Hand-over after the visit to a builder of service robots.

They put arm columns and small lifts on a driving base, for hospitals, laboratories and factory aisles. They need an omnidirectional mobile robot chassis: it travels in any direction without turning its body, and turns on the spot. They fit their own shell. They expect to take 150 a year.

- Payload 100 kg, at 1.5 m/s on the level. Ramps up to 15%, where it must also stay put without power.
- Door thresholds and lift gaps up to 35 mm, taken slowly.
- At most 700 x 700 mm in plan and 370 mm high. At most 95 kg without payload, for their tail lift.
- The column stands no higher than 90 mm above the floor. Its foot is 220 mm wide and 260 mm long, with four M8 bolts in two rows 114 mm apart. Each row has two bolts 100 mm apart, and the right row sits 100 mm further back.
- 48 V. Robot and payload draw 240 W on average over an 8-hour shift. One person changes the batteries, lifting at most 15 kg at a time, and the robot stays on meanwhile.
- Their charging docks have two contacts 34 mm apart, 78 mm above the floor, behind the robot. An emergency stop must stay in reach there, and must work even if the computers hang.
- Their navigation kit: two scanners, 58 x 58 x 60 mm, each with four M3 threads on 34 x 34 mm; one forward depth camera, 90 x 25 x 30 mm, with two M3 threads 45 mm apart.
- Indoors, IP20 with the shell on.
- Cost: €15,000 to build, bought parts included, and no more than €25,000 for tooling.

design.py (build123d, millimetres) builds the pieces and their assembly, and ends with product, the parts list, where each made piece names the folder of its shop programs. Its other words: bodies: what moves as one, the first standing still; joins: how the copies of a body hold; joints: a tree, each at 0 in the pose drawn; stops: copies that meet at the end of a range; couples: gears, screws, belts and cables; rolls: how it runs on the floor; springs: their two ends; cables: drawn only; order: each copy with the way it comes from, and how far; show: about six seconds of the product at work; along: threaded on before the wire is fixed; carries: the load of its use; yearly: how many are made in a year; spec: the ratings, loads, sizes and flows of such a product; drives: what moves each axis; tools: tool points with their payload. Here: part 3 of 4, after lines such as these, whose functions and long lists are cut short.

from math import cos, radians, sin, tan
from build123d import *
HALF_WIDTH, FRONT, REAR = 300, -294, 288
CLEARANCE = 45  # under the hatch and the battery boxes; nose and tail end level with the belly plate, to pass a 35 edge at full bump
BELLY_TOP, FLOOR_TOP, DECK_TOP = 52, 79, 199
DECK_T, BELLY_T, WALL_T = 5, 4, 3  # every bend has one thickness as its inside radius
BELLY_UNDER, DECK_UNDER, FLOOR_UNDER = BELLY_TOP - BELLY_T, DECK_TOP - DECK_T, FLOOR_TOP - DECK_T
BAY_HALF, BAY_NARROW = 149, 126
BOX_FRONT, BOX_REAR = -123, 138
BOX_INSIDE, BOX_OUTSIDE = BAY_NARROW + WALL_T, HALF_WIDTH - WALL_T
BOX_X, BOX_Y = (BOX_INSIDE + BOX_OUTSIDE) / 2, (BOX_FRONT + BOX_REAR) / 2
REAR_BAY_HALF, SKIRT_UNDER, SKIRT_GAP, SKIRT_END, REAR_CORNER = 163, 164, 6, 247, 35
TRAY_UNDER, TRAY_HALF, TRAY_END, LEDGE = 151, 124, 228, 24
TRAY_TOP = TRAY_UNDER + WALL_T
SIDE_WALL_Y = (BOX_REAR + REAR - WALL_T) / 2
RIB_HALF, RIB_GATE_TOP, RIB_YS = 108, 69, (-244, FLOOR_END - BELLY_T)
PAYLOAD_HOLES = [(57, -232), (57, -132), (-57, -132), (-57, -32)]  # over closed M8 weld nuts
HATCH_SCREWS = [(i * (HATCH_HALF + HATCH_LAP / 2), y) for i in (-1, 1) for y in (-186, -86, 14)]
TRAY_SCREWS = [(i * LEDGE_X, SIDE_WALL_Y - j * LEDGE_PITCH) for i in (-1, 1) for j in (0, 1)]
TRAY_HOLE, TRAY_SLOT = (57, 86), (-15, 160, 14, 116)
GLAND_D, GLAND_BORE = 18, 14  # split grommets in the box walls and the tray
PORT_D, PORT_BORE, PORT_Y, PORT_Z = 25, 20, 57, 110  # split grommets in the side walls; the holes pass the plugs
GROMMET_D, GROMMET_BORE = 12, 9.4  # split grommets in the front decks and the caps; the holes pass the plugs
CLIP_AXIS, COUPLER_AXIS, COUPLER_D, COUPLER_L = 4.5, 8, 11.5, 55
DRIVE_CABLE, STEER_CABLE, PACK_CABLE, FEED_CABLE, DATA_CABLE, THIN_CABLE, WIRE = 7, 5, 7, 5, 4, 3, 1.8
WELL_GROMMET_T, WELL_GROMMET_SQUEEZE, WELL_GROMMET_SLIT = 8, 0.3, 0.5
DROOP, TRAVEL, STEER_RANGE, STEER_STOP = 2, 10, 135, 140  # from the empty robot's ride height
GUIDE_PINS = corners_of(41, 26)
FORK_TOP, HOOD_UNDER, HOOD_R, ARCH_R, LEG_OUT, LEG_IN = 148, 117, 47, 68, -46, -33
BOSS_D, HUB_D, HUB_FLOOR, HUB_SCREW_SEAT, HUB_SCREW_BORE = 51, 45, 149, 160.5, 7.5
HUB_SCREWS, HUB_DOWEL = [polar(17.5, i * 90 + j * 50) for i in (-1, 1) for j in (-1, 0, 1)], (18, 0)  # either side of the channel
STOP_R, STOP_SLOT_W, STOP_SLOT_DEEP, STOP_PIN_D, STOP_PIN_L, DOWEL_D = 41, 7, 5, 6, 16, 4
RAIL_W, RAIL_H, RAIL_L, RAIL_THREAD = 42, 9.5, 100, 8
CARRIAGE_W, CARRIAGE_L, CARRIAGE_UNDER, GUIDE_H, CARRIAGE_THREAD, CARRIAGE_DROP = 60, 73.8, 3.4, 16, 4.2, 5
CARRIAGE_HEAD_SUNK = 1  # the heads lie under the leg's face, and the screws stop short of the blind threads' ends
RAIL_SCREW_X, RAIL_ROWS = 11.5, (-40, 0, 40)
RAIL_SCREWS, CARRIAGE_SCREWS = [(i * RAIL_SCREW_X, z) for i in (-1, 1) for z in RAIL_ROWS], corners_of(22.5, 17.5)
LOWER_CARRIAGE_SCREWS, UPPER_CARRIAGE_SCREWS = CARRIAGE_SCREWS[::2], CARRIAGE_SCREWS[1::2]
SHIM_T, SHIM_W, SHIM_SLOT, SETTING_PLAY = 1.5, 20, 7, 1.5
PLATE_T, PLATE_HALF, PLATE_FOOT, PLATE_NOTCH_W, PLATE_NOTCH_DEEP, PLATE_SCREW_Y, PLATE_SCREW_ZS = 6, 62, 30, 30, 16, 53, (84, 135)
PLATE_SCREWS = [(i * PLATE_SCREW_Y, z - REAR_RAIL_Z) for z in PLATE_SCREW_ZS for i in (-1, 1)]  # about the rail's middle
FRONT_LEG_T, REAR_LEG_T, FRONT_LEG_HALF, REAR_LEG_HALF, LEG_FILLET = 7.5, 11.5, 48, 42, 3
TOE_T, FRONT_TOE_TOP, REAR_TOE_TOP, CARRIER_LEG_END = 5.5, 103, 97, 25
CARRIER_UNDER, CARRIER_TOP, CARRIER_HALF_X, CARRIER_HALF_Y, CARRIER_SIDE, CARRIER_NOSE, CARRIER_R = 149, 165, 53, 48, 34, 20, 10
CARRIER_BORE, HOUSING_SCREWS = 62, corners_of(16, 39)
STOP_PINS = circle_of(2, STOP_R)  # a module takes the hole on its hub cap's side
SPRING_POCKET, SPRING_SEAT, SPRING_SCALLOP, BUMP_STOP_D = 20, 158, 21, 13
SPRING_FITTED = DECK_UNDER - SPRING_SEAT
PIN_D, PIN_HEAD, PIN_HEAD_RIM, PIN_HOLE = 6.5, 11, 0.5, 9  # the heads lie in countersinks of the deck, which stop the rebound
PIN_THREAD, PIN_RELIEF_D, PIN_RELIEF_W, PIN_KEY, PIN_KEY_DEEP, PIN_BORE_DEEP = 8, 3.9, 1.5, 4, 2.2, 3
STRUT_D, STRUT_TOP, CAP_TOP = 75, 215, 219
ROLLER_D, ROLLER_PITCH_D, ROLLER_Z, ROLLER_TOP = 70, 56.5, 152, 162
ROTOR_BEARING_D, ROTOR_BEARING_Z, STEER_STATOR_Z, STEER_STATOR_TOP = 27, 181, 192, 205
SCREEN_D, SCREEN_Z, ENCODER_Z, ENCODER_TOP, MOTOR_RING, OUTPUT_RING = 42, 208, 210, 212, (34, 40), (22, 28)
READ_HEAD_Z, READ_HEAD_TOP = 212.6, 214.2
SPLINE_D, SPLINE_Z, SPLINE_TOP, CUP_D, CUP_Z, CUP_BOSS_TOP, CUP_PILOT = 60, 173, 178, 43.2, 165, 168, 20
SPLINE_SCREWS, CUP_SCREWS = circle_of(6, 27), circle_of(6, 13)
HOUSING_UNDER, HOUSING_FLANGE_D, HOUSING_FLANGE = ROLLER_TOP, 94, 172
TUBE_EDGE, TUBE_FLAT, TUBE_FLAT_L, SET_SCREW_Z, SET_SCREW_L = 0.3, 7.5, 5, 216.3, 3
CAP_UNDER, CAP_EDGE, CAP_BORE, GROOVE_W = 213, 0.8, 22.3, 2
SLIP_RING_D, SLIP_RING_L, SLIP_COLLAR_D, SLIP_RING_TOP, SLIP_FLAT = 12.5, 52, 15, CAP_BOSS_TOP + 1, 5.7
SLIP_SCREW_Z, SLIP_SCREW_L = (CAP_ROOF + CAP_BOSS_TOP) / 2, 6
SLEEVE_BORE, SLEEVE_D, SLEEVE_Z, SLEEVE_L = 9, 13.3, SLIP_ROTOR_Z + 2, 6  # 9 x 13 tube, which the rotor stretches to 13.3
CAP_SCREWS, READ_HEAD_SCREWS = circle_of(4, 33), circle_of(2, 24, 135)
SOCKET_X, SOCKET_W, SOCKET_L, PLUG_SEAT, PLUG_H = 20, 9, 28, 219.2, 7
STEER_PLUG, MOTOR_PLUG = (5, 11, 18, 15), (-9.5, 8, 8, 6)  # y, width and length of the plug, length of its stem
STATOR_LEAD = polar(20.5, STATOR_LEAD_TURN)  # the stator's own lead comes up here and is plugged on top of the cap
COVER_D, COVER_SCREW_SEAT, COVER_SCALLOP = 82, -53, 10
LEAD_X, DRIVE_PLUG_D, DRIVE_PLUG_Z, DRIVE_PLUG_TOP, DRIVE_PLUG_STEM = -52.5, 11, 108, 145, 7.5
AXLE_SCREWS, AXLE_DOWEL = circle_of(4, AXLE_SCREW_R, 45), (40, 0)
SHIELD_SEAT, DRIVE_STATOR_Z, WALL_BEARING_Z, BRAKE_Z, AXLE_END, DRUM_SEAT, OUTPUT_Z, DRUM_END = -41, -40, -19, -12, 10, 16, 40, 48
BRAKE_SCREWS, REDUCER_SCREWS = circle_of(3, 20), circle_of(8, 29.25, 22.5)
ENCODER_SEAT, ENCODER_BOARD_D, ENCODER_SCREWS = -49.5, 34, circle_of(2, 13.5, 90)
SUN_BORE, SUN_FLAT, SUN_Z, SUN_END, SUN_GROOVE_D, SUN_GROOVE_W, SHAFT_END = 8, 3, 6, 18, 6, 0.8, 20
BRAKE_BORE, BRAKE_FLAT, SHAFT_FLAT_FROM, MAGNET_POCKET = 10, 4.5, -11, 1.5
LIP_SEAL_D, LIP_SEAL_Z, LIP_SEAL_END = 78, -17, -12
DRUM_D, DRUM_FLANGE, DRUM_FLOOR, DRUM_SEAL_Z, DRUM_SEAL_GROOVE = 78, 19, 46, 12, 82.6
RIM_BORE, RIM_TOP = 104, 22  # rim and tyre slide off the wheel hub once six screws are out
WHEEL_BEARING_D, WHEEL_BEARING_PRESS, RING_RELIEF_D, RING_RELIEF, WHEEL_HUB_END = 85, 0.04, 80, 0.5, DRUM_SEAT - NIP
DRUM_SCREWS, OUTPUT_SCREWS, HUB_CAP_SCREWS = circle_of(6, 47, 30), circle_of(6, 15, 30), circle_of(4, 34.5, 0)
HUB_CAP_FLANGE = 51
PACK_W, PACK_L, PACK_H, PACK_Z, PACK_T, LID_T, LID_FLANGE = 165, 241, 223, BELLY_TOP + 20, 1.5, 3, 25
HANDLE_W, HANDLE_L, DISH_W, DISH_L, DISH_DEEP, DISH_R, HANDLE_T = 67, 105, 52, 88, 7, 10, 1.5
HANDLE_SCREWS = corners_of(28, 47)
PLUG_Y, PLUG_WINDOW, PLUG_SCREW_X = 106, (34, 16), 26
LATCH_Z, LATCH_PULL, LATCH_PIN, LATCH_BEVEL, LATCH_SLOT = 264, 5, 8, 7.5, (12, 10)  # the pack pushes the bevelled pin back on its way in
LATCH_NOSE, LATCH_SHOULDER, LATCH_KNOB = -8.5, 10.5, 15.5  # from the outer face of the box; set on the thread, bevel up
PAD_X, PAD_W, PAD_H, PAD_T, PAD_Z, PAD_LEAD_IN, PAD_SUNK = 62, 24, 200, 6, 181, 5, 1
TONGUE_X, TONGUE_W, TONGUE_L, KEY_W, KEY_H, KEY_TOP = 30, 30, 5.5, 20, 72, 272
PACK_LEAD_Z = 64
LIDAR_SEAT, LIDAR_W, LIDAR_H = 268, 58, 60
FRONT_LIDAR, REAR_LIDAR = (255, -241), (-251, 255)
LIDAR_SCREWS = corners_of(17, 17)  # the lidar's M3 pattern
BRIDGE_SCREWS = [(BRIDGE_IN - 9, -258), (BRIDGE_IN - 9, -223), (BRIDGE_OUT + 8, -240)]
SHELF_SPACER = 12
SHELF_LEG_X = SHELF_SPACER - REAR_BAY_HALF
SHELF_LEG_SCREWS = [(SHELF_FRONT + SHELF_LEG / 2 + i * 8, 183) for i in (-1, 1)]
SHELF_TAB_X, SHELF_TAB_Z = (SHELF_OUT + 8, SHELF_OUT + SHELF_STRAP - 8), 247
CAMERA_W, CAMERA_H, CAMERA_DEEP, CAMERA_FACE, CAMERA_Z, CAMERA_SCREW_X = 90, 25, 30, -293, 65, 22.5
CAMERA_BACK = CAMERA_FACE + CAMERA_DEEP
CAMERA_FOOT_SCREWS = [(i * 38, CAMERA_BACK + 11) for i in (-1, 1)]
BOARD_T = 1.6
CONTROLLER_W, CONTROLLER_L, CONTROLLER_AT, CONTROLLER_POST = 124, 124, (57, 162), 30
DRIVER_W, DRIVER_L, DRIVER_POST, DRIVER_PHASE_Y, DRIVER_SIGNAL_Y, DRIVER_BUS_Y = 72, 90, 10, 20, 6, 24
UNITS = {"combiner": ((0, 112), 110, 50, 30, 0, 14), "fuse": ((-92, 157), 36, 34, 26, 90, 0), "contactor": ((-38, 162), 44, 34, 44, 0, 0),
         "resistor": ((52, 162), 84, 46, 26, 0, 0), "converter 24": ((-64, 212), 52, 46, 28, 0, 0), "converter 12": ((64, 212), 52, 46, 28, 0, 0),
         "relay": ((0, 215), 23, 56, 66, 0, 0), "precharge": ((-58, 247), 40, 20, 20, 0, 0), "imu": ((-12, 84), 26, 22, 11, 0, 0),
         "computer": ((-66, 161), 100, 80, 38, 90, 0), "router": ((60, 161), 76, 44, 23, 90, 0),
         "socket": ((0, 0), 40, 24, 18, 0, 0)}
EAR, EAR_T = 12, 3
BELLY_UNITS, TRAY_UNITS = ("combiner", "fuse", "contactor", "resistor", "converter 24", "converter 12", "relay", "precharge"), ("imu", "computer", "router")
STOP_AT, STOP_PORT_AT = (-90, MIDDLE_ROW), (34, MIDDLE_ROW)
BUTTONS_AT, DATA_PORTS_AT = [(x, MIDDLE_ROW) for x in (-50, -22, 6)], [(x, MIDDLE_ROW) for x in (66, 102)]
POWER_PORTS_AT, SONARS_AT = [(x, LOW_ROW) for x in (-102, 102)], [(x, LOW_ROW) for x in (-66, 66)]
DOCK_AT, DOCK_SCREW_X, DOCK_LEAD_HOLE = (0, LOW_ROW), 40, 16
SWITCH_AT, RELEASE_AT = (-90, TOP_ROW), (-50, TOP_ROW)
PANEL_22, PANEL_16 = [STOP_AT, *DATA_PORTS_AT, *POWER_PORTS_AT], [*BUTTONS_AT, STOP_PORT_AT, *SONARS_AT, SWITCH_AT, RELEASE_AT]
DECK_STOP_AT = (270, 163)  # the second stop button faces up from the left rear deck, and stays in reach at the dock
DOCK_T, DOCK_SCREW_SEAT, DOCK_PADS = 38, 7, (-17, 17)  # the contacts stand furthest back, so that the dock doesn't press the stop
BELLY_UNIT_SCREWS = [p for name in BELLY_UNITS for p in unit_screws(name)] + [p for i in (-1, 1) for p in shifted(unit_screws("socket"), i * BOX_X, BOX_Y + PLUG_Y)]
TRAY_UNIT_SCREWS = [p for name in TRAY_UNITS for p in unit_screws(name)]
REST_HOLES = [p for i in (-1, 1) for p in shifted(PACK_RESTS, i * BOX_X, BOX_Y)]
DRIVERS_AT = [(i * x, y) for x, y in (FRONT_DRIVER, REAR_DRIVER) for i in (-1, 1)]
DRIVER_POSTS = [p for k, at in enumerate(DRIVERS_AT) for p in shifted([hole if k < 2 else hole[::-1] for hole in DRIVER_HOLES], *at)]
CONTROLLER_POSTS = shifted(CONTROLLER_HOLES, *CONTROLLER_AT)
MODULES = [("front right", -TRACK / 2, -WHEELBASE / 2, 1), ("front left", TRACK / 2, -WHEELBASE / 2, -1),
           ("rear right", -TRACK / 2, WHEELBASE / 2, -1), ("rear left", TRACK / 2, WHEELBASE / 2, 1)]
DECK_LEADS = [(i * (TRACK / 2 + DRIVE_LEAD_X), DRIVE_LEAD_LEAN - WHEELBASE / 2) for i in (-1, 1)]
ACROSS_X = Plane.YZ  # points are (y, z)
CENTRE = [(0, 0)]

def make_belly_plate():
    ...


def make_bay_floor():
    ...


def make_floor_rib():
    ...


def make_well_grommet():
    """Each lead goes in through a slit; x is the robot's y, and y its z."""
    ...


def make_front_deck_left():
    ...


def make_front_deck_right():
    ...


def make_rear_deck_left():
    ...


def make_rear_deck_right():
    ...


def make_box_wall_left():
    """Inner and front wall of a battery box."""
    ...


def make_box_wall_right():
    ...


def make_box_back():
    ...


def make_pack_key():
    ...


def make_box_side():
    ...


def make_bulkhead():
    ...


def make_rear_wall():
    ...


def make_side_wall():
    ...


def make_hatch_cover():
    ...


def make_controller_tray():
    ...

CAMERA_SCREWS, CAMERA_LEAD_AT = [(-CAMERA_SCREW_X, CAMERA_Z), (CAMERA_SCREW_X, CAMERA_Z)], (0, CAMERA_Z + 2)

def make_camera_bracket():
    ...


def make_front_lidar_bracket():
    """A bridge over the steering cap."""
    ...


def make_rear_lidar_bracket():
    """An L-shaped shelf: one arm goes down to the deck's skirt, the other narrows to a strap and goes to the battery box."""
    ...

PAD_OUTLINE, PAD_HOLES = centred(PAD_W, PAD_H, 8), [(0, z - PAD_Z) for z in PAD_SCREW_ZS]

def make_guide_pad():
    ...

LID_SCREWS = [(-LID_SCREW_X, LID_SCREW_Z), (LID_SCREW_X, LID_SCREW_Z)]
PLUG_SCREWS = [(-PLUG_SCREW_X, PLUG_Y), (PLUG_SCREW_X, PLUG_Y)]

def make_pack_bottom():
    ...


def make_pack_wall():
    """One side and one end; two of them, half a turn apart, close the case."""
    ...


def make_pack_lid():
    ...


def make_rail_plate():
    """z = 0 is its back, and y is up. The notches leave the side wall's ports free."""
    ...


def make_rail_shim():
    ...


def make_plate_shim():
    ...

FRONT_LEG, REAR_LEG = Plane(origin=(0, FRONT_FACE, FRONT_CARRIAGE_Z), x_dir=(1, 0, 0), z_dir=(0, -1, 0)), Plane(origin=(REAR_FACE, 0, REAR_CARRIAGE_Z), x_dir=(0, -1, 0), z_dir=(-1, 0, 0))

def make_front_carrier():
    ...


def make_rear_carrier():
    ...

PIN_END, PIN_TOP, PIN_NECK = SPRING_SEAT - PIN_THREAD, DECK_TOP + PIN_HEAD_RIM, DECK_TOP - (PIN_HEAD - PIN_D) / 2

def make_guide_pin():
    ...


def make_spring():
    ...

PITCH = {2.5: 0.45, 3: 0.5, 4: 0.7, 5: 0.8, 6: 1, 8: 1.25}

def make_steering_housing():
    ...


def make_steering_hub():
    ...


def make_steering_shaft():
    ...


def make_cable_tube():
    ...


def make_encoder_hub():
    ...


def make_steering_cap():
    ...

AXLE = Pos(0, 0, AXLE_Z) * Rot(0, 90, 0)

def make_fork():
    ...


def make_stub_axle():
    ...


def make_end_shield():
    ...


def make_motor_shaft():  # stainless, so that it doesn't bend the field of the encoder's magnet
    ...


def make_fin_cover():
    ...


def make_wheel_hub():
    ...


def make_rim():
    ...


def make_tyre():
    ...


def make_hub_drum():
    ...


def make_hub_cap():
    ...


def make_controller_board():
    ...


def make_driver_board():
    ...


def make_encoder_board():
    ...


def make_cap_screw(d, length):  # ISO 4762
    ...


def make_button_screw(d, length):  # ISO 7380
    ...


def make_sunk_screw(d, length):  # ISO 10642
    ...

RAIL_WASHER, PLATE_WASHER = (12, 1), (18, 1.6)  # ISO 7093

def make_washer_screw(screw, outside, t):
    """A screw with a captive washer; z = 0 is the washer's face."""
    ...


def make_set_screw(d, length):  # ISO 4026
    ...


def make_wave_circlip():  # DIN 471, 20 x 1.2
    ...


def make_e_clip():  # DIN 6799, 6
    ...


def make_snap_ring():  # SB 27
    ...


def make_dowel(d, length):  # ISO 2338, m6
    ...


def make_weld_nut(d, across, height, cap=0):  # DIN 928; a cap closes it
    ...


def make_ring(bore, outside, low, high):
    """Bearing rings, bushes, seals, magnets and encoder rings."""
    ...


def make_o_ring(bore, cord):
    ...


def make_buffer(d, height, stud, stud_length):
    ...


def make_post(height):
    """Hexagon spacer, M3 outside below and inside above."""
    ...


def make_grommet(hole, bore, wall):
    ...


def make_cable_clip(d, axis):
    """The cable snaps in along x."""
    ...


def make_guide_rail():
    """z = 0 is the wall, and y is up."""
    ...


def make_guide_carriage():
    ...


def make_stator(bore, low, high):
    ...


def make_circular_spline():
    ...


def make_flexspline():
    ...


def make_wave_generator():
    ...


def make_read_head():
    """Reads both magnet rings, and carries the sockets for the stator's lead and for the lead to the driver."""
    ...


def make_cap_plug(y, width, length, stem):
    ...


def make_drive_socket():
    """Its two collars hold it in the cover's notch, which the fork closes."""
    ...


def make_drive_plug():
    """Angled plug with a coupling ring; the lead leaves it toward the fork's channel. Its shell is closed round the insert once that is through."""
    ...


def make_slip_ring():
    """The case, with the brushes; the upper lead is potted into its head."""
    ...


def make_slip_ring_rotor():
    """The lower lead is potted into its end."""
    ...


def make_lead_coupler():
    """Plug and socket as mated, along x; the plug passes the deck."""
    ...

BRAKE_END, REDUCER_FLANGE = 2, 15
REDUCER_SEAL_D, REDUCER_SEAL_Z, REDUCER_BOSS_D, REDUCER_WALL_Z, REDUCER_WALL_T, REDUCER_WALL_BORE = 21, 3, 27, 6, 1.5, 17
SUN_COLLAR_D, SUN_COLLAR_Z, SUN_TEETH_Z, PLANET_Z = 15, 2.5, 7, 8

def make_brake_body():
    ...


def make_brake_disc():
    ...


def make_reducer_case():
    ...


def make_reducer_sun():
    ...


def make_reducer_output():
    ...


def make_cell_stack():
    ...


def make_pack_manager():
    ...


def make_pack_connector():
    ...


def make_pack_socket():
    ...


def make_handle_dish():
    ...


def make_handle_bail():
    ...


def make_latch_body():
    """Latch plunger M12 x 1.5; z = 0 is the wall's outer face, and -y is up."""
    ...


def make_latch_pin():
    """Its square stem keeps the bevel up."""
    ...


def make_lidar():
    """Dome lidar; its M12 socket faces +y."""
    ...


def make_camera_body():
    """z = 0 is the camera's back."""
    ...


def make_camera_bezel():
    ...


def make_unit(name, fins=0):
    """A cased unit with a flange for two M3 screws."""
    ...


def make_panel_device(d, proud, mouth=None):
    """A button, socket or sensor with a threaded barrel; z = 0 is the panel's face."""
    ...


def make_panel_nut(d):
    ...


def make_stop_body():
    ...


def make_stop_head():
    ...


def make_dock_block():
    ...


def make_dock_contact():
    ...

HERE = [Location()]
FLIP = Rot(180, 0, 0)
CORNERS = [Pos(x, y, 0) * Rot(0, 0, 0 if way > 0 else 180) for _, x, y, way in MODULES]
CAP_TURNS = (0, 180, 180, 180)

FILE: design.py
CAPS = [Pos(x, y, 0) * Rot(0, 0, turn) for (_, x, y, _), turn in zip(MODULES, CAP_TURNS)]
AXLES = [corner * AXLE for corner in CORNERS]
PACKS = [Pos(i * BOX_X, BOX_Y, PACK_Z) for i in (-1, 1)]
HANDLES = [pack * Pos(0, 0, PACK_H) * Rot(0, 0, turn) for pack, turn in zip(PACKS, (180, 0))]
LIDARS = [Pos(*FRONT_LIDAR, LIDAR_SEAT) * Rot(0, 0, 90), Pos(*REAR_LIDAR, LIDAR_SEAT) * Rot(0, 0, 180)]
DRIVER_Z = FLOOR_UNDER - DRIVER_POST
DRIVERS = [Pos(*at, DRIVER_Z) * Rot(0, 0, turn) * FLIP for at, turn in zip(DRIVERS_AT, (180, 0, 90, 90))]
CARRIERS = [Pos(x, y, 0) * Rot(0, 0, turn) for (_, x, y, _), turn in zip(MODULES, (0, 0, 0, 180))]
LEGS = [carrier * leg.location for carrier, leg in zip(CARRIERS, (FRONT_LEG, FRONT_LEG, REAR_LEG, REAR_LEG))]
RAILS = [leg * Pos(0, CARRIAGE_DROP, -GUIDE_H) for leg in LEGS]
CONTROLLER_Z = TRAY_TOP + CONTROLLER_POST
CAMERA = [Pos(0, CAMERA_BACK, CAMERA_Z) * Rot(90, 0, 0)]
PADS = [Pos(i * BOX_X + j * PAD_X, y, PAD_Z) * Rot(0, 0, turn) * Rot(90, 0, 0)
        for y, turn in ((BOX_FRONT + WALL_T, 180), (BOX_REAR - WALL_T, 0)) for i in (-1, 1) for j in (-1, 1)]


def spots(points, z, turn=Location()):
    return [Pos(*p, z) * turn for p in points]


def to_rear(points, y):
    return [Pos(x, y, z) * Rot(-90, 0, 0) for x, z in points]


def to_front(points, y):
    return [Pos(x, y, z) * Rot(90, 0, 0) for x, z in points]


def to_left(points, x):
    return [Pos(x, y, z) * Rot(0, 90, 0) for y, z in points]


def unit_place(name):
    return [Pos(*UNITS[name][0], TRAY_TOP if name in TRAY_UNITS else BELLY_TOP) * Rot(0, 0, UNITS[name][4])]


def copies(part, places=HERE, within=HERE):
    return [place * spot * part for place in places for spot in within]


def in_inner_walls(y, z):
    return to_left([(y, z)], -BOX_INSIDE) + to_left([(y, z)], BAY_NARROW)


LATCHES = to_rear([(-BOX_X, LATCH_Z), (BOX_X, LATCH_Z)], BOX_REAR)
STOPS = to_rear([STOP_AT], REAR) + spots([DECK_STOP_AT], DECK_TOP)
# The leads' lanes: the front drive leads come down in the wheel wells, the rear ones beside the decks' inner skirts
CAP_LANE_Z, WELL_X, REAR_DROP, REAR_CLIP_X = PLUG_SEAT + PLUG_H / 2, 178, (REAR_BAY_HALF - COUPLER_AXIS, SIDE_WALL_Y - PORT_Y - 4.5), 166
FRONT_COUPLER_Z, REAR_COUPLER_Z = 120, 176
CLIPS = to_rear([(i * REAR_CLIP_X, CAP_LANE_Z) for i in (-1, 1)], BOX_REAR)
COUPLER_CLIPS = [wall * Rot(0, 0, 90) for wall in to_front([(i * WELL_X, FRONT_COUPLER_Z) for i in (-1, 1)], BOX_FRONT)] + [
    Pos(i * REAR_BAY_HALF, REAR_DROP[1], REAR_COUPLER_Z) * Rot(0, -90 * i, 0) for i in (-1, 1)]

if __name__ == "__main__":
    assembly = Compound(children=[
        # frame
        *copies(make_belly_plate()),  # Belly plate
        *copies(make_bay_floor()),  # Bay floor
        *copies(make_weld_nut(8, 14, 6.4, 1.2), spots(PAYLOAD_HOLES, FLOOR_UNDER, FLIP)),  # Payload nut
        *copies(make_ring(3, 6, 0, DRIVER_POST), spots(DRIVER_POSTS, DRIVER_Z)),  # Driver post
        *copies(make_floor_rib(), to_front([(0, BELLY_TOP)], RIB_YS[0] + BELLY_T) + to_front([(0, BELLY_TOP)], RIB_YS[1] + BELLY_T)),  # Floor rib
        *copies(make_front_deck_right()),  # Front deck right
        *copies(make_front_deck_left()),  # Front deck left
        *copies(make_rear_deck_right()),  # Rear deck right
        *copies(make_rear_deck_left()),  # Rear deck left
        *copies(make_box_wall_right()),  # Box wall right
        *copies(make_box_wall_left()),  # Box wall left
        *copies(make_box_back(), spots([(-BOX_X, 0), (BOX_X, 0)], 0)),  # Box back
        *copies(make_weld_nut(12, 19, 9.6), LATCHES),  # Latch nut
        *copies(make_pack_key(), to_rear([(i * BOX_X - TONGUE_X, KEY_TOP - KEY_H / 2) for i in (-1, 1)], BOX_FRONT + WALL_T)),  # Pack key
        *copies(make_box_side(), [Pos(x, BOX_Y, CLEARANCE) * ACROSS_X.location for x in (-HALF_WIDTH, BOX_OUTSIDE)]),  # Box side
        *copies(make_bulkhead()),  # Bulkhead
        *copies(make_rear_wall()),  # Rear wall
        *copies(make_side_wall(), [Pos(0, SIDE_WALL_Y, 0) * Rot(0, 0, turn) for turn in (180, 0)]),  # Side wall
        *copies(make_grommet(GLAND_D, GLAND_BORE, WALL_T), in_inner_walls(BOX_Y + PLUG_Y, PACK_LEAD_Z) + spots([TRAY_HOLE], TRAY_UNDER)),  # Wall grommet
        *copies(make_grommet(PORT_D, PORT_BORE, WALL_T), in_inner_walls(SIDE_WALL_Y - PORT_Y, PORT_Z)),  # Side grommet
        *copies(make_well_grommet(), [Pos(i * BAY_HALF - WELL_GROMMET_T / 2, 0, 0) * ACROSS_X.location for i in (-1, 1)]),  # Well grommet
        *copies(make_grommet(GROMMET_D, GROMMET_BORE, DECK_T), spots(DECK_LEADS, DECK_UNDER)),  # Deck grommet
        *copies(make_cable_clip(STEER_CABLE + 0.1, CLIP_AXIS), CLIPS),  # Cable clip
        *copies(make_cable_clip(COUPLER_D - 0.05, COUPLER_AXIS), COUPLER_CLIPS),  # Coupler clip
        *copies(make_lead_coupler(), COUPLER_CLIPS, spots(CENTRE, COUPLER_AXIS)),  # Lead coupler
        # suspension
        *copies(make_guide_rail(), RAILS),  # Guide rail
        *copies(make_washer_screw(make_button_screw(4, 12), *RAIL_WASHER), RAILS[:2], spots(RAIL_SCREWS, -SHIM_T - WALL_T, FLIP)),  # Rail screw
        *copies(make_rail_shim(), [rail * Rot(0, 0, turn) for rail, turn in zip(RAILS, (180, 0))], spots([(0, z) for z in RAIL_ROWS], -SHIM_T)),  # Rail shim
        *copies(make_rail_plate(), RAILS[2:], spots(CENTRE, -PLATE_T)),  # Rail plate
        *copies(make_sunk_screw(4, 12), RAILS[2:], spots(RAIL_SCREWS, -PLATE_T, FLIP)),  # Rear rail screw
        *copies(make_washer_screw(make_cap_screw(6, 20), *PLATE_WASHER), RAILS[2:], spots(PLATE_SCREWS, 0)),  # Plate screw
        *copies(make_plate_shim(), RAILS[2:], [Pos(*p, -PLATE_T - SHIM_T) * Rot(0, 0, 90 if p[1] > 0 else -90) for p in PLATE_SCREWS]),  # Plate shim
        *copies(make_weld_nut(6, 10, 5), RAILS[2:], spots(PLATE_SCREWS, -PLATE_T - SHIM_T - WALL_T, FLIP)),  # Plate nut
        *copies(make_guide_carriage(), LEGS, spots(CENTRE, -GUIDE_H)),  # Guide carriage
        *copies(make_front_carrier(), CARRIERS[:2]),  # Front carrier
        *copies(make_rear_carrier(), CARRIERS[2:]),  # Rear carrier
        *copies(make_sunk_screw(4, 10), LEGS[:2], spots(UPPER_CARRIAGE_SCREWS, FRONT_LEG_T - CARRIAGE_HEAD_SUNK)),  # Front carriage screw
        *copies(make_sunk_screw(4, 14), LEGS[2:], spots(UPPER_CARRIAGE_SCREWS, REAR_LEG_T - CARRIAGE_HEAD_SUNK)),  # Rear carriage screw
        *copies(make_sunk_screw(4, 8), LEGS, spots(LOWER_CARRIAGE_SCREWS, TOE_T - CARRIAGE_HEAD_SUNK)),  # Toe screw
        *copies(make_guide_pin(), CORNERS, spots(GUIDE_PINS, 0)),  # Guide pin
        *copies(make_spring(), CORNERS, spots(GUIDE_PINS, SPRING_SEAT)),  # Spring
        *copies(make_ring(PIN_D - 0.1, BUMP_STOP_D, 0, SPRING_FITTED - TRAVEL), CORNERS, spots(GUIDE_PINS, SPRING_SEAT)),  # Bump stop
        *copies(make_dowel(STOP_PIN_D, STOP_PIN_L), CORNERS, spots(STOP_PINS[:1], FORK_TOP - STOP_SLOT_DEEP + 1)),  # Stop pin
        # steering
        *copies(make_steering_housing(), CORNERS),  # Steering housing
        *copies(make_cap_screw(5, 16), CORNERS, spots(HOUSING_SCREWS, HOUSING_FLANGE)),  # Housing screw
        *copies(make_ring(ROLLER_PITCH_D + 0.1, ROLLER_D, ROLLER_Z, ROLLER_TOP), CORNERS),  # Crossed roller outer
        *copies(make_ring(HUB_D, ROLLER_PITCH_D, ROLLER_Z, ROLLER_TOP), CORNERS),  # Crossed roller inner
        *copies(make_steering_hub(), CORNERS),  # Steering hub
        *copies(make_cable_tube(), CORNERS),  # Cable tube
        *copies(make_circular_spline(), CORNERS),  # Circular spline
        *copies(make_cap_screw(3, 12), CORNERS, spots(SPLINE_SCREWS, SPLINE_Z, FLIP)),  # Spline screw
        *copies(make_flexspline(), CORNERS),  # Flexspline
        *copies(make_cap_screw(3, 10), CORNERS, spots(CUP_SCREWS, CUP_BOSS_TOP)),  # Flexspline screw
        *copies(make_wave_generator(), CORNERS),  # Wave generator
        *copies(make_wave_circlip(), CORNERS),  # Wave circlip
        *copies(make_ring(24.2, ROTOR_BEARING_D, 0, 4), CORNERS, [Pos(0, 0, ROTOR_BEARING_Z + 4 * k) for k in (0, 1)]),  # Rotor bearing outer
        *copies(make_ring(20, 24.1, 0, 4), CORNERS, [Pos(0, 0, ROTOR_BEARING_Z + 4 * k) for k in (0, 1)]),  # Rotor bearing inner
        *copies(make_snap_ring(), CORNERS),  # Snap ring
        *copies(make_steering_shaft(), CORNERS),  # Steering shaft
        *copies(make_stator(39, STEER_STATOR_Z, STEER_STATOR_TOP), CORNERS),  # Steering stator
        *copies(make_ring(30, 38, STEER_STATOR_Z + 1, STEER_STATOR_TOP), CORNERS),  # Steering rotor
        *copies(make_ring(*MOTOR_RING, ENCODER_Z, ENCODER_TOP), CORNERS),  # Motor encoder ring
        *copies(make_ring(*OUTPUT_RING, ENCODER_Z, ENCODER_TOP), CORNERS),  # Output encoder ring
        *copies(make_encoder_hub(), CORNERS),  # Encoder hub
        *copies(make_set_screw(3, SET_SCREW_L), CORNERS, [Pos(-TUBE_FLAT - SET_SCREW_L, 0, SET_SCREW_Z) * Rot(0, -90, 0)]),  # Encoder set screw
        *copies(make_read_head(), CAPS),  # Read head
        *copies(make_button_screw(3, 6), CAPS, spots(READ_HEAD_SCREWS, READ_HEAD_Z, FLIP)),  # Read head screw
        *copies(make_steering_cap(), CAPS),  # Steering cap
        *copies(make_slip_ring(), CAPS),  # Slip ring
        *copies(make_slip_ring_rotor(), CORNERS),  # Slip ring rotor
        *copies(make_set_screw(3, SLIP_SCREW_L), CAPS, [Pos(-SLIP_FLAT - SLIP_SCREW_L, 0, SLIP_SCREW_Z) * Rot(0, -90, 0)]),  # Slip ring set screw
        *copies(make_ring(SLEEVE_BORE, SLEEVE_D, SLEEVE_Z, SLEEVE_Z + SLEEVE_L), CORNERS),  # Tube seal
        *copies(make_grommet(GROMMET_D, GROMMET_BORE, CAP_TOP - STRUT_TOP), CAPS, spots([STATOR_LEAD], STRUT_TOP)),  # Cap grommet
        *copies(make_sunk_screw(3, 10), CORNERS, spots(CAP_SCREWS, CAP_TOP)),  # Cap screw
        *copies(make_cap_plug(*STEER_PLUG), CAPS),  # Steering plug
        *copies(make_cap_plug(*MOTOR_PLUG), CAPS),  # Stator plug
        *copies(make_fork(), CORNERS),  # Fork
        *copies(make_dowel(DOWEL_D, 12), CORNERS, spots([HUB_DOWEL], HUB_FLOOR - 7)),  # Hub dowel
        *copies(make_cap_screw(4, 20), CORNERS, spots(HUB_SCREWS, HUB_SCREW_SEAT)),  # Fork screw
        # drives
        *copies(make_stub_axle(), AXLES),  # Stub axle
        *copies(make_dowel(DOWEL_D, 12), AXLES, spots([AXLE_DOWEL], LEG_IN - 5)),  # Axle dowel
        *copies(make_fin_cover(), AXLES),  # Fin cover
        *copies(make_drive_socket(), CORNERS),  # Drive socket
        *copies(make_drive_plug(), CORNERS, spots([(LEAD_X, 0)], 0)),  # Drive plug
        *copies(make_cap_screw(4, 30), AXLES, spots(AXLE_SCREWS, COVER_SCREW_SEAT, FLIP)),  # Axle screw
        *copies(make_stator(35, DRIVE_STATOR_Z, DRIVE_STATOR_Z + 20), AXLES),  # Drive stator
        *copies(make_ring(20, 34, DRIVE_STATOR_Z + 2, DRIVE_STATOR_Z + 18), AXLES),  # Drive rotor
        *copies(make_motor_shaft(), AXLES),  # Motor shaft
        *copies(make_ring(13, 19, 0, 5), AXLES, [Pos(0, 0, z) for z in (WALL_BEARING_Z, LEG_OUT)]),  # Motor bearing outer
        *copies(make_ring(10, 12.9, 0, 5), AXLES, [Pos(0, 0, z) for z in (WALL_BEARING_Z, LEG_OUT)]),  # Motor bearing inner
        *copies(make_end_shield(), AXLES),  # End shield
        *copies(make_ring(0, 6, 0, 2.5), AXLES, spots(CENTRE, LEG_OUT + MAGNET_POCKET - 2.5)),  # Encoder magnet
        *copies(make_encoder_board(), AXLES, spots(CENTRE, ENCODER_SEAT - BOARD_T)),  # Encoder board
        *copies(make_cap_screw(2.5, 8), AXLES, spots(ENCODER_SCREWS, ENCODER_SEAT - BOARD_T, FLIP)),  # Encoder screw
        *copies(make_brake_body(), AXLES),  # Brake
        *copies(make_brake_disc(), AXLES),  # Brake disc
        *copies(make_cap_screw(3, 20), AXLES, spots(BRAKE_SCREWS, BRAKE_END)),  # Brake screw
        *copies(make_reducer_case(), AXLES),  # Reducer case
        *copies(make_ring(SUN_COLLAR_D, REDUCER_SEAL_D + 0.2, REDUCER_SEAL_Z, REDUCER_WALL_Z), AXLES),  # Reducer seal
        *copies(make_reducer_sun(), AXLES),  # Reducer sun
        *copies(make_e_clip(), AXLES, spots(CENTRE, SUN_END)),  # Sun clip
        *copies(make_reducer_output(), AXLES),  # Reducer output
        *copies(make_cap_screw(3, 12), AXLES, spots(REDUCER_SCREWS, REDUCER_FLANGE)),  # Reducer screw
        *copies(make_ring(65, 71, 0, AXLE_END), AXLES, [Pos(0, 0, z) for z in (-AXLE_END, 0)]),  # Wheel bearing inner
        *copies(make_ring(71.1, WHEEL_BEARING_D, 0, AXLE_END), AXLES, [Pos(0, 0, z) for z in (-AXLE_END, 0)]),  # Wheel bearing outer
        *copies(make_ring(70, LIP_SEAL_D + 0.2, LIP_SEAL_Z, LIP_SEAL_END), AXLES),  # Lip seal
        *copies(make_wheel_hub(), AXLES),  # Wheel hub
        *copies(make_rim(), AXLES),  # Rim
        *copies(make_tyre(), AXLES),  # Tyre
        *copies(make_hub_drum(), AXLES),  # Hub drum
        *copies(make_o_ring(82, 1.5), AXLES, spots(CENTRE, DRUM_SEAL_Z + GROOVE_W / 2)),  # Drum seal
        *copies(make_cap_screw(4, 16), AXLES, spots(DRUM_SCREWS, RIM_TOP)),  # Drum screw
        *copies(make_cap_screw(5, 12), AXLES, spots(OUTPUT_SCREWS, DRUM_FLOOR)),  # Output screw
        *copies(make_hub_cap(), AXLES),  # Hub cap
        *copies(make_cap_screw(3, 10), AXLES, spots(HUB_CAP_SCREWS, HUB_CAP_FLANGE)),  # Hub cap screw
        # packs and their boxes
        *copies(make_pack_bottom(), PACKS),  # Pack bottom
        *copies(make_pack_wall(), PACKS, [Rot(0, 0, 180), Location()]),  # Pack wall
        *copies(make_pack_lid(), PACKS),  # Pack lid
        *copies(make_button_screw(3, 5), PACKS, to_front(LID_SCREWS, -PACK_L / 2) + to_rear(LID_SCREWS, PACK_L / 2)),  # Lid screw
        *copies(make_cell_stack(), PACKS),  # Cell stack
        *copies(make_pack_manager(), PACKS),  # Pack manager
        *copies(make_pack_connector(), PACKS),  # Pack connector
        *copies(make_button_screw(4, 8), PACKS, spots(PLUG_SCREWS, 0, FLIP)),  # Connector screw
        *copies(make_handle_dish(), HANDLES),  # Handle dish
        *copies(make_handle_bail(), HANDLES),  # Handle bail
        *copies(make_button_screw(3, 5), HANDLES, spots(HANDLE_SCREWS, HANDLE_T)),  # Handle screw
        *copies(make_pack_socket(), spots([(-BOX_X, BOX_Y + PLUG_Y), (BOX_X, BOX_Y + PLUG_Y)], BELLY_TOP)),  # Pack socket
        *copies(make_buffer(20, PACK_Z - BELLY_TOP, 4, BELLY_T), spots(REST_HOLES, BELLY_TOP)),  # Pack rest
        *copies(make_guide_pad(), PADS),  # Guide pad
        *copies(make_sunk_screw(3, 8), PADS, spots(PAD_HOLES, PAD_T - PAD_SUNK)),  # Pad screw
        *copies(make_latch_body(), LATCHES),  # Latch body
        *copies(make_latch_pin(), LATCHES),  # Latch pin
        # sensors
        *copies(make_front_lidar_bracket()),  # Front lidar bracket
        *copies(make_rear_lidar_bracket()),  # Rear lidar bracket
        *copies(make_lidar(), LIDARS),  # Lidar
        *copies(make_button_screw(3, 8), LIDARS, spots(LIDAR_SCREWS, -WALL_T, FLIP)),  # Lidar screw
        *copies(make_button_screw(4, 8), spots(BRIDGE_SCREWS, DECK_TOP + WALL_T)),  # Bracket screw
        *copies(make_button_screw(3, 6), to_rear([(x, SHELF_TAB_Z) for x in SHELF_TAB_X], BOX_REAR + WALL_T)),  # Tab screw
        *copies(make_ring(4.3, 10, 0, SHELF_SPACER), to_left(SHELF_LEG_SCREWS, -REAR_BAY_HALF)),  # Shelf spacer
        *copies(make_button_screw(4, 20), to_left(SHELF_LEG_SCREWS, SHELF_LEG_X + WALL_T)),  # Shelf screw
        *copies(make_camera_bracket()),  # Camera bracket
        *copies(make_camera_body(), CAMERA),  # Camera
        *copies(make_camera_bezel(), CAMERA),  # Camera bezel
        *copies(make_button_screw(3, 6), to_rear(CAMERA_SCREWS, CAMERA_BACK + WALL_T)),  # Camera screw
        *copies(make_button_screw(3, 6), spots(CAMERA_FOOT_SCREWS, BELLY_TOP + WALL_T)),  # Camera foot screw

        # electrics
        *copies(make_hatch_cover()),  # Hatch cover
        *copies(make_sunk_screw(3, 6), spots(HATCH_SCREWS, CLEARANCE, FLIP)),  # Hatch screw
        *copies(make_driver_board(), DRIVERS),  # Driver board
        *copies(make_button_screw(3, 6), spots(DRIVER_POSTS, DRIVER_Z - BOARD_T, FLIP)),  # Driver screw
        *copies(make_controller_tray()),  # Controller tray
        *copies(make_button_screw(3, 6), spots(TRAY_SCREWS, TRAY_TOP)),  # Tray screw
        *copies(make_post(CONTROLLER_POST), spots(CONTROLLER_POSTS, TRAY_TOP)),  # Controller post
        *copies(make_controller_board(), spots([CONTROLLER_AT], CONTROLLER_Z)),  # Controller board
        *copies(make_button_screw(3, 6), spots(CONTROLLER_POSTS, CONTROLLER_Z + BOARD_T)),  # Controller screw
        *copies(make_unit("computer", 9), unit_place("computer")),  # Computer
        *copies(make_unit("router"), unit_place("router")),  # Router
        *copies(make_unit("combiner", 6), unit_place("combiner")),  # Pack combiner
        *copies(make_unit("fuse"), unit_place("fuse")),  # Main fuse
        *copies(make_unit("contactor"), unit_place("contactor")),  # Contactor
        *copies(make_unit("precharge"), unit_place("precharge")),  # Precharge unit
        *copies(make_unit("resistor", 4), unit_place("resistor")),  # Brake resistor
        *copies(make_unit("converter 24", 6), unit_place("converter 24")),  # Converter 24 V
        *copies(make_unit("converter 12", 6), unit_place("converter 12")),  # Converter 12 V
        *copies(make_unit("relay"), unit_place("relay")),  # Safety relay
        *copies(make_unit("imu"), unit_place("imu")),  # Inertial unit
        *copies(make_button_screw(3, 6), spots(BELLY_UNIT_SCREWS, BELLY_TOP + EAR_T) + spots(TRAY_UNIT_SCREWS, TRAY_TOP + EAR_T)),  # Unit screw
        *copies(make_stop_body(), STOPS),  # Stop button
        *copies(make_stop_head(), STOPS),  # Stop head
        *copies(make_panel_device(16, 4), to_rear(BUTTONS_AT, REAR)),  # Push button
        *copies(make_panel_device(16, 4), to_rear([SWITCH_AT], REAR)),  # Power switch
        *copies(make_panel_device(16, 14, (2, 7)), to_rear([RELEASE_AT], REAR)),  # Brake release
        *copies(make_panel_device(16, 8, (6, 6)), to_rear([STOP_PORT_AT], REAR)),  # Stop port
        *copies(make_panel_device(16, 3), to_rear(SONARS_AT, REAR)),  # Ultrasonic head
        *copies(make_panel_device(22, 4, (12, 9)), to_rear(DATA_PORTS_AT[:1], REAR)),  # Network port
        *copies(make_panel_device(22, 4, (12.5, 5)), to_rear(DATA_PORTS_AT[1:], REAR)),  # USB port
        *copies(make_panel_device(22, 10, (12, 7)), to_rear(POWER_PORTS_AT, REAR)),  # Power port
        *copies(make_panel_nut(22), to_rear(PANEL_22, REAR) + spots([DECK_STOP_AT], DECK_UNDER + WALL_T)),  # Panel nut 22
        *copies(make_panel_nut(16), to_rear(PANEL_16, REAR)),  # Panel nut 16
        *copies(make_dock_block(), to_rear([DOCK_AT], REAR)),  # Dock block
        *copies(make_dock_contact(), to_rear([DOCK_AT], REAR), spots([(x, 0) for x in DOCK_PADS], 0)),  # Dock contact
        *copies(make_cap_screw(3, 10), to_rear([DOCK_AT], REAR), spots([(-DOCK_SCREW_X, 0), (DOCK_SCREW_X, 0)], DOCK_SCREW_SEAT)),  # Dock screw
    ])


# ---------------------------------------------------------------- the product
def of(piece, k=0, each=1):
    """The copies of a piece in module or pack k."""
    return [f"{piece}-{k * each + j + 1}" for j in range(each)]


def one(piece, k=0):
    return f"{piece}-{k + 1}"


def tapped(points, d, low, high, pitch=None, male=False):
    return [{"male": male, "d": d, "pitch": pitch or PITCH[d], "from": [*p, low], "to": [*p, high]} for p in points]


def made(name, material, finish, **more):
    return {name: {"folder": name.lower().replace(" ", "_"), "material": material, "finish": finish, **more}}


def bought(name, grams, finish="black plastic", material=None, **more):
    return {"bought": name, "grams": grams, "finish": finish, **({"material": material} if material else {}), **more}


def standard(name):
    return {"bought": name, "finish": "blackened steel"}


BLACK, ANODISED = "#1c1c1d paint", "black anodised"
STEEL, SHIM_STEEL, ALLOY, SHEET_ALLOY = "mild steel S235", "galvanised steel DX51D", "aluminium 6061-T6", "aluminium 5052-H32"
MADE = [
    *[made(n, STEEL, BLACK) for n in ("Belly plate", "Bay floor", "Floor rib", "Front deck right", "Front deck left", "Rear deck right", "Rear deck left",
                                      "Box wall right", "Box wall left", "Box back", "Pack key", "Box side", "Bulkhead", "Rear wall", "Side wall",
                                      "Front lidar bracket", "Rear lidar bracket", "Camera bracket")],
    made("Guide pin", "steel C45", "blackened steel", threads=tapped(CENTRE, 5, PIN_END, SPRING_SEAT - PIN_RELIEF_W, male=True)),
    *[made(n, ALLOY, ANODISED, threads=tapped(GUIDE_PINS, 5, SPRING_SEAT, CARRIER_UNDER)) for n in ("Front carrier", "Rear carrier")],
    *[made(n, "steel DC01", BLACK) for n in ("Pack bottom", "Pack wall", "Pack lid")],
    *[made(n, SHEET_ALLOY, ANODISED) for n in ("Hatch cover", "Controller tray")],
    *[made(n, ALLOY, ANODISED) for n in ("Steering housing", "Steering cap", "Fork", "Stub axle", "Fin cover", "Wheel hub", "Rim", "Hub drum", "Hub cap")],
    made("End shield", ALLOY, "aluminium"),
    *[made(n, "steel C45", "steel") for n in ("Steering hub", "Steering shaft")],
    *[made(n, "stainless steel 303", "stainless steel") for n in ("Motor shaft", "Cable tube")],
    made("Encoder hub", "stainless steel 303", "blackened steel"),
    made("Rail plate", STEEL, "blackened steel"),
    *[made(n, SHIM_STEEL, "zinc steel") for n in ("Rail shim", "Plate shim")],
    made("Spring", "spring steel", "blackened steel"),
    made("Guide pad", "acetal (POM)", "black plastic"),
    made("Well grommet", "rubber EPDM", "black rubber"),
    made("Tyre", "TPU", "#242425 plastic"),  # polyurethane, 92 Shore A
    made("Controller board", "FR4", "black plastic"),
    *[made(n, "FR4", "green plastic") for n in ("Driver board", "Encoder board")],
]
ROLLER, ROTOR_BEARING, WHEEL_BEARING = "crossed roller bearing RB4510UU 45 x 70 x 10", "ball bearing 6704-2RS 20 x 27 x 4", "ball bearing 6813-2RS C3 65 x 85 x 10"
GUIDE = "wide miniature profile rail guide size 15, rail 42 x 100 tapped from behind, with long sealed ball carriage"
STEER_GEAR, DRIVE_GEAR = "flat hollow strain wave gear set size 17, 50:1, 11 N m rated, 23 peak", "two-stage planetary reducer 12:1 with closed input side, 10 N m rated, 30 peak"
STEER_MOTOR, DRIVE_MOTOR = "frameless brushless motor 60 x 13, 48 V 100 W 0.32 N m", "frameless brushless motor 60 x 20, 48 V 200 W 0.64 N m"
BRAKE, HANDLE, LATCH = "spring-applied brake 24 V 7 W 0.62 N m, 48 x 14", "recessed sprung case handle 105 x 67", "sprung latch plunger M12 x 1.5, bevelled pin 8, stroke 5, with thread lock"
STOP_BUTTON, DEPTH_CAMERA, DOCK = "emergency stop switch 22 mm, latching, 2 NC 24 V 3 A", "stereo depth camera 90 x 25 x 30, USB 5 V 3 W", "charging contact plate, 2 poles, 60 V 30 A"
DRIVE_CONTACTS = "3 power contacts 60 V 20 A and 7 signal contacts"
SLIP_RING = "capsule slip ring 12.5 x 52 with leads, 24 gold rings of 2 A, as 3 poles 60 V 10 A (20 A for 2 s) and 7 signal poles"
barrel_thread = lambda d: tapped(CENTRE, d, 0, -12, 1, True)
BOUGHT = {
    "Wall grommet": bought("split rubber grommet for an 18 hole", 2, "black rubber", "rubber"),
    "Side grommet": bought("split rubber grommet for a 25 hole", 3, "black rubber", "rubber"),
    "Deck grommet": bought("split rubber grommet for a 12 hole in 5 plate", 0.6, "black rubber", "rubber"),
    "Cap grommet": bought("split rubber grommet for a 12 hole in 4 plate", 0.6, "black rubber", "rubber"),
    "Cable clip": bought("self-adhesive nylon cable clip, 5", 0.6),
    "Coupler clip": bought("self-adhesive nylon cable clip, 11.5", 1),
    "Lead coupler": bought(f"keyed inline plug 11.5 x 24 and socket, sealed, {DRIVE_CONTACTS}", 12),
    "Payload nut": bought("closed square weld nut M8", 8, BLACK, STEEL, threads=tapped(CENTRE, 8, 0, 6.4)),
    "Latch nut": bought("square weld nut DIN 928 M12 x 1.5", 18, BLACK, STEEL, threads=tapped(CENTRE, 12, 0, 9.6, 1.5)),
    "Plate nut": bought("square weld nut DIN 928 M6", 2.6, BLACK, STEEL, threads=tapped(CENTRE, 6, 0, 5)),
    "Rail screw": bought("button head screw M4 x 12 with captive washer 12", 2.4, "blackened steel", threads=tapped(CENTRE, 4, 0, RAIL_WASHER[1] - 12, male=True)),
    "Plate screw": bought("socket cap screw M6 x 20 with captive washer 18", 10, "blackened steel", threads=tapped(CENTRE, 6, 0, PLATE_WASHER[1] - 20, male=True)),
    "Driver post": bought("weld standoff M3 x 10", 1.6, BLACK, STEEL, threads=tapped(CENTRE, 3, 0, DRIVER_POST)),
    "Guide rail": bought(GUIDE, 290, "blackened steel", threads=tapped(RAIL_SCREWS, 4, 0, RAIL_THREAD)),
    "Guide carriage": bought(GUIDE, 210, "blackened steel", threads=tapped(CARRIAGE_SCREWS, 4, GUIDE_H, GUIDE_H - CARRIAGE_THREAD)),
    "Bump stop": bought("polyurethane tube buffer 13 x 6.4 x 26", 3, "black rubber", "TPU"),
    "Pack rest": bought("rubber buffer 20 x 20 with M4 stud", 11, "black rubber", "rubber", threads=tapped(CENTRE, 4, 0, -BELLY_T, male=True)),
    "Crossed roller outer": bought(ROLLER, 100, "steel"), "Crossed roller inner": bought(ROLLER, 70, "steel"),
    "Rotor bearing outer": bought(ROTOR_BEARING, 3, "steel"), "Rotor bearing inner": bought(ROTOR_BEARING, 3, "steel"),
    "Snap ring": bought("snap ring for a 27 bore, SB 27", 0.9, "blackened steel", "spring steel", flexible=True),
    "Wave circlip": bought("circlip for a 20 shaft, DIN 471", 1.3, "blackened steel", "spring steel", flexible=True),
    "Wheel bearing outer": bought(WHEEL_BEARING, 85, "steel"), "Wheel bearing inner": bought(WHEEL_BEARING, 45, "steel"),
    "Motor bearing outer": {"bought": "BEARING 6800"}, "Motor bearing inner": {"bought": "BEARING 6800"},
    "Circular spline": bought(STEER_GEAR, 50, "steel"), "Flexspline": bought(STEER_GEAR, 19, "steel"), "Wave generator": bought(STEER_GEAR, 38, "steel"),
    "Steering stator": bought(STEER_MOTOR, 125, "copper"),
    "Steering rotor": bought(STEER_MOTOR, 38, "steel"),
    "Motor encoder ring": bought("encoder magnet ring 40 x 34", 4), "Output encoder ring": bought("absolute encoder magnet ring 28 x 22", 3),
    "Read head": bought("dual ring encoder read head 5 V, with a 3-pole and a 10-pole socket", 14),
    "Steering plug": bought("keyed angled plug, 10 poles, 48 V 8 A", 4),
    "Stator plug": bought("keyed angled plug, 3 poles, 48 V 8 A", 1.5),
    "Drive socket": bought(f"keyed motor socket for a 10 notch, {DRIVE_CONTACTS}", 6),
    "Drive plug": bought(f"keyed angled motor plug with a split shell and an insert 9 x 20, {DRIVE_CONTACTS}", 9),
    "Slip ring": bought(SLIP_RING, 12, ANODISED), "Slip ring rotor": bought(SLIP_RING, 6),
    "Tube seal": bought("silicone sleeve 9 x 13 x 6, 50 Shore A", 0.5, "black rubber", "silicone"),
    "Encoder set screw": {"bought": "ISO4026 M3x3", "finish": "stainless steel"},  # A4, so that it doesn't bend the field of the ring under it
    "Drum seal": {"bought": "ORING 82x1.5"},
    "Lip seal": bought("radial shaft seal NBR 70 x 78 x 5", 9, "black rubber", "rubber NBR"),
    "Drive stator": bought(DRIVE_MOTOR, 240, "copper"),
    "Drive rotor": bought(DRIVE_MOTOR, 72, "steel"),
    "Encoder magnet": {"bought": "MAGNET 6x2.5"},
    "Brake": bought(BRAKE, 140, "steel"), "Brake disc": bought(BRAKE, 15, "steel"),
    "Reducer case": bought(DRIVE_GEAR, 175, "steel"), "Reducer sun": bought(DRIVE_GEAR, 10, "steel"),
    "Reducer output": bought(DRIVE_GEAR, 250, "steel", threads=tapped(OUTPUT_SCREWS, 5, OUTPUT_Z, OUTPUT_Z - 9)),
    "Reducer seal": bought("radial shaft seal NBR 15 x 21 x 3", 1, "black rubber", "rubber NBR"),
    "Cell stack": bought("LiFePO4 battery module, 15 prismatic cells, 48 V 20 Ah", 8200, "blue plastic"),
    "Pack manager": bought("battery management board 15S 40 A with protection, fuse, thermistors and CAN", 220, "aluminium"),
    "Pack connector": bought("blind-mate connector, female, 2 power contacts 60 V 50 A and 4 signal contacts", 45, threads=tapped(PLUG_SCREWS, 4, PACK_T, PACK_T + 7)),
    "Pack socket": bought("blind-mate connector, male, floating, 2 power contacts 60 V 50 A and 4 signal contacts", 55),
    "Handle dish": bought(HANDLE, 95, BLACK, STEEL), "Handle bail": bought(HANDLE, 45, BLACK, STEEL),
    "Latch body": bought(LATCH, 14, "blackened steel", threads=tapped(CENTRE, 12, LATCH_SHOULDER, LATCH_NOSE, 1.5, True)), "Latch pin": bought(LATCH, 16, "blackened steel"),
    "Lidar": bought("dome lidar 360 deg, Ethernet, 12 V 7 W", 250, "#202022 paint", threads=tapped(LIDAR_SCREWS, 3, 0, 6)),
    "Camera": bought(DEPTH_CAMERA, 90, threads=tapped([(-CAMERA_SCREW_X, 0), (CAMERA_SCREW_X, 0)], 3, 0, 5)),
    "Camera bezel": bought(DEPTH_CAMERA, 8, "white plastic"),
    "Shelf spacer": bought("spacer sleeve 10 x 4.3 x 12", 6, "blackened steel"),
    "Controller post": bought("hexagon spacer M3 x 30, male-female", 6, "blackened steel",
                              threads=tapped(CENTRE, 3, 0, -WALL_T, male=True) + tapped(CENTRE, 3, CONTROLLER_POST, CONTROLLER_POST - 5)),
    "Computer": bought("fanless navigation computer 12 V 30 W", 520, BLACK),
    "Router": bought("802.11ac router with Ethernet switch and passive PoE, 12 V 6 W", 160, BLACK),
    "Pack combiner": bought("two-pack hot-swap controller with two-way switches, on-off input, precharge, switched charge inputs, brake chopper and CAN, 60 V 50 A", 320, "aluminium"),
    "Main fuse": bought("distributor 80 V with a 40 A main fuse and self-resetting branch breakers of 3, 3 and 15 A", 80),
    "Contactor": bought("two-pole DC contactor 60 V 80 A with mirror contact, coil 24 V", 190),
    "Precharge unit": bought("contactor precharge unit 60 V with relay, 6.8 ohm resistor, voltage sensing and time-out, 24 V", 35),
    "Brake resistor": bought("aluminium-clad brake resistor 1.2 ohm 150 W, 3 kW for 1 s", 190, "aluminium"),
    "Converter 24 V": bought("DC-DC converter 48 V to 24 V 72 W", 160, "aluminium"),
    "Converter 12 V": bought("DC-DC converter 48 V to 12 V 96 W", 160, "aluminium"),
    "Safety relay": bought("two-channel safety relay 24 V, manual reset", 130, "yellow plastic"),
    "Inertial unit": bought("six-axis inertial sensor 5 V", 18, BLACK),
    "Stop button": bought(STOP_BUTTON, 40, "yellow plastic", threads=barrel_thread(22)), "Stop head": bought(STOP_BUTTON, 18, "red plastic"),
    "Push button": bought("push button switch 16 mm 24 V", 12, "stainless steel", threads=barrel_thread(16)),
    "Power switch": bought("latching push button switch 16 mm 60 V", 14, "stainless steel", threads=barrel_thread(16)),
    "Brake release": bought("key switch 16 mm, 1 NO and 1 NC, 24 V 3 A", 22, "stainless steel", threads=barrel_thread(16)),
    "Stop port": bought("4-pole panel socket 16 mm for an outside stop, with bridging plug", 14, threads=barrel_thread(16)),
    "Ultrasonic head": bought("ultrasonic range sensor 16 mm 5 V", 14, threads=barrel_thread(16)),
    "Network port": bought("RJ45 panel socket 22 mm", 18, threads=barrel_thread(22)),
    "USB port": bought("USB-A panel socket 22 mm", 16, threads=barrel_thread(22)),
    "Power port": bought("2-pole panel socket 22 mm 60 V 30 A", 24, threads=barrel_thread(22)),
    **{f"Panel nut {d}": bought(f"knurled panel ring M{d} x 1", 3, threads=tapped(CENTRE, d, -WALL_T, -WALL_T - 4, 1)) for d in (16, 22)},
    "Dock block": bought(DOCK, 120), "Dock contact": bought(DOCK, 12, "copper"),
    # Every screw and stud of the wheel modules, the trays and the brackets is set with medium thread lock.
    **{name: standard(size) for size, names in {
        "ISO10642 M4x14": ["Rear carriage screw"], "ISO10642 M4x12": ["Rear rail screw"], "ISO10642 M4x10": ["Front carriage screw"], "ISO10642 M4x8": ["Toe screw"],
        "ISO4026 M3x6": ["Slip ring set screw"], "DIN6799 6": ["Sun clip"], "ISO10642 M3x10": ["Cap screw"], "ISO10642 M3x8": ["Pad screw"],
        "ISO10642 M3x6": ["Hatch screw"], "ISO2338 6x16": ["Stop pin"], "ISO2338 4x12": ["Hub dowel", "Axle dowel"],
        "ISO4762 M5x16": ["Housing screw"], "ISO4762 M5x12": ["Output screw"], "ISO4762 M4x30": ["Axle screw"], "ISO4762 M4x20": ["Fork screw"], "ISO4762 M4x16": ["Drum screw"],
        "ISO4762 M3x20": ["Brake screw"], "ISO4762 M3x12": ["Reducer screw", "Spline screw"], "ISO4762 M3x10": ["Hub cap screw", "Dock screw", "Flexspline screw"],
        "ISO4762 M2.5x8": ["Encoder screw"], "ISO7380 M4x20": ["Shelf screw"],
        "ISO7380 M3x8": ["Lidar screw"], "ISO7380 M3x5": ["Lid screw", "Handle screw"],
        "ISO7380 M3x6": ["Read head screw", "Camera screw", "Driver screw", "Controller screw", "Tab screw", "Camera foot screw", "Tray screw", "Unit screw"],
        "ISO7380 M4x8": ["Connector screw", "Bracket screw"]}.items() for name in names},
}

# What moves as one in a module, with the copies of each piece.
LINKS = {
    "strut": {"Guide carriage": 1, "Toe screw": 2, "Guide pin": 4, "Bump stop": 4, "Stop pin": 1, "Steering housing": 1, "Housing screw": 4, "Crossed roller outer": 1,
              "Circular spline": 1, "Spline screw": 6, "Rotor bearing outer": 2, "Snap ring": 1, "Steering stator": 1, "Read head": 1, "Read head screw": 2,
              "Steering cap": 1, "Slip ring": 1, "Slip ring set screw": 1, "Cap grommet": 1, "Cap screw": 4, "Steering plug": 1, "Stator plug": 1},
    "steering rotor": {"Steering shaft": 1, "Steering rotor": 1, "Wave generator": 1, "Wave circlip": 1, "Rotor bearing inner": 2, "Motor encoder ring": 1},
    "fork": {"Fork": 1, "Steering hub": 1, "Cable tube": 1, "Crossed roller inner": 1, "Flexspline": 1, "Flexspline screw": 6, "Hub dowel": 1, "Fork screw": 6,
             "Encoder hub": 1, "Encoder set screw": 1, "Output encoder ring": 1, "Slip ring rotor": 1, "Tube seal": 1,
             "Stub axle": 1, "Axle dowel": 1, "Fin cover": 1, "Drive socket": 1, "Drive plug": 1, "Axle screw": 4, "Drive stator": 1, "Motor bearing outer": 2, "End shield": 1,
             "Encoder board": 1, "Encoder screw": 2, "Brake": 1, "Brake screw": 3, "Reducer case": 1, "Reducer seal": 1, "Reducer screw": len(REDUCER_SCREWS), "Wheel bearing inner": 2},
    "drive rotor": {"Motor shaft": 1, "Drive rotor": 1, "Motor bearing inner": 2, "Encoder magnet": 1, "Brake disc": 1, "Reducer sun": 1, "Sun clip": 1},
    "wheel": {"Wheel hub": 1, "Rim": 1, "Tyre": 1, "Wheel bearing outer": 2, "Lip seal": 1, "Hub drum": 1, "Drum seal": 1, "Drum screw": 6, "Output screw": len(OUTPUT_SCREWS),
              "Reducer output": 1, "Hub cap": 1, "Hub cap screw": 4},
}
ENDS = ("Front", "Front", "Rear", "Rear")
CARRIER_OF = [one(f"{end} carrier", k % 2) for k, end in enumerate(ENDS)]
CARRIAGE_SCREWS_OF = [of(f"{end} carriage screw", k % 2, 2) for k, end in enumerate(ENDS)]
PACK_PIECES = {"Pack bottom": 1, "Pack wall": 2, "Pack lid": 1, "Lid screw": 4, "Cell stack": 1, "Pack manager": 1, "Pack connector": 1, "Connector screw": 2,
               "Handle dish": 1, "Handle screw": 4}
SIDES = ("right", "left")
UP, DOWN, TO_LEFT, TO_RIGHT, TO_REAR, TO_FRONT = [0, 0, 1], [0, 0, -1], [1, 0, 0], [-1, 0, 0], [0, 1, 0], [0, -1, 0]


def put(names, way=None, travel=None):
    step = {"put": [names] if isinstance(names, str) else names}
    return {**step, "from": way, "travel": travel} if way else step


def group(name, *steps):
    return {"group": name, "steps": list(steps)}


def module_joins(k):
    pairs = [("Crossed roller inner", "Steering hub"), ("Hub dowel", "Fork"), ("Axle dowel", "Stub axle"),
             ("End shield", "Stub axle"), ("Lip seal", "Wheel hub"), ("Reducer seal", "Reducer case"), ("Tube seal", "Slip ring rotor"), ("Tube seal", "Cable tube"),
             ("Steering plug", "Read head"), ("Stator plug", "Read head"), ("Drive plug", "Drive socket")]  # the plugs are pushed in by hand and lock
    # retaining compound, which still holds when the motors' heat has widened the aluminium
    bonded = [("Steering stator", "Steering housing"), ("Steering rotor", "Steering shaft"), ("Wave generator", "Steering shaft"), ("Motor encoder ring", "Steering shaft"),
              ("Cable tube", "Steering hub"), ("Output encoder ring", "Encoder hub"), ("Drive stator", "Stub axle"), ("Drive rotor", "Motor shaft"),
              ("Encoder magnet", "Motor shaft"), ("Reducer sun", "Motor shaft")]
    twins = [("Rotor bearing outer", "Steering housing"), ("Rotor bearing inner", "Steering shaft"), ("Motor bearing inner", "Motor shaft"),
             ("Wheel bearing inner", "Stub axle"), ("Wheel bearing outer", "Wheel hub")]
    return [*[[one(a, k), one(b, k), "press"] for a, b in pairs], *[[a, one(b, k), "press"] for piece, b in twins for a in of(piece, k, 2)],
            *[[a, one(b, k), "press"] for a, b in zip(of("Motor bearing outer", k, 2), ("Stub axle", "End shield"))],
            [one("Stop pin", k), CARRIER_OF[k], "press"], *[[a, b, "press"] for a, b in zip(of("Bump stop", k, 4), of("Guide pin", k, 4))],
            *[[one(a, k), one(b, k), "glue"] for a, b in bonded], [one("Tyre", k), one("Rim", k), "overmould"],
            [one("Wave circlip", k), one("Steering shaft", k), "snap"], [one("Sun clip", k), one("Motor shaft", k), "snap"]]
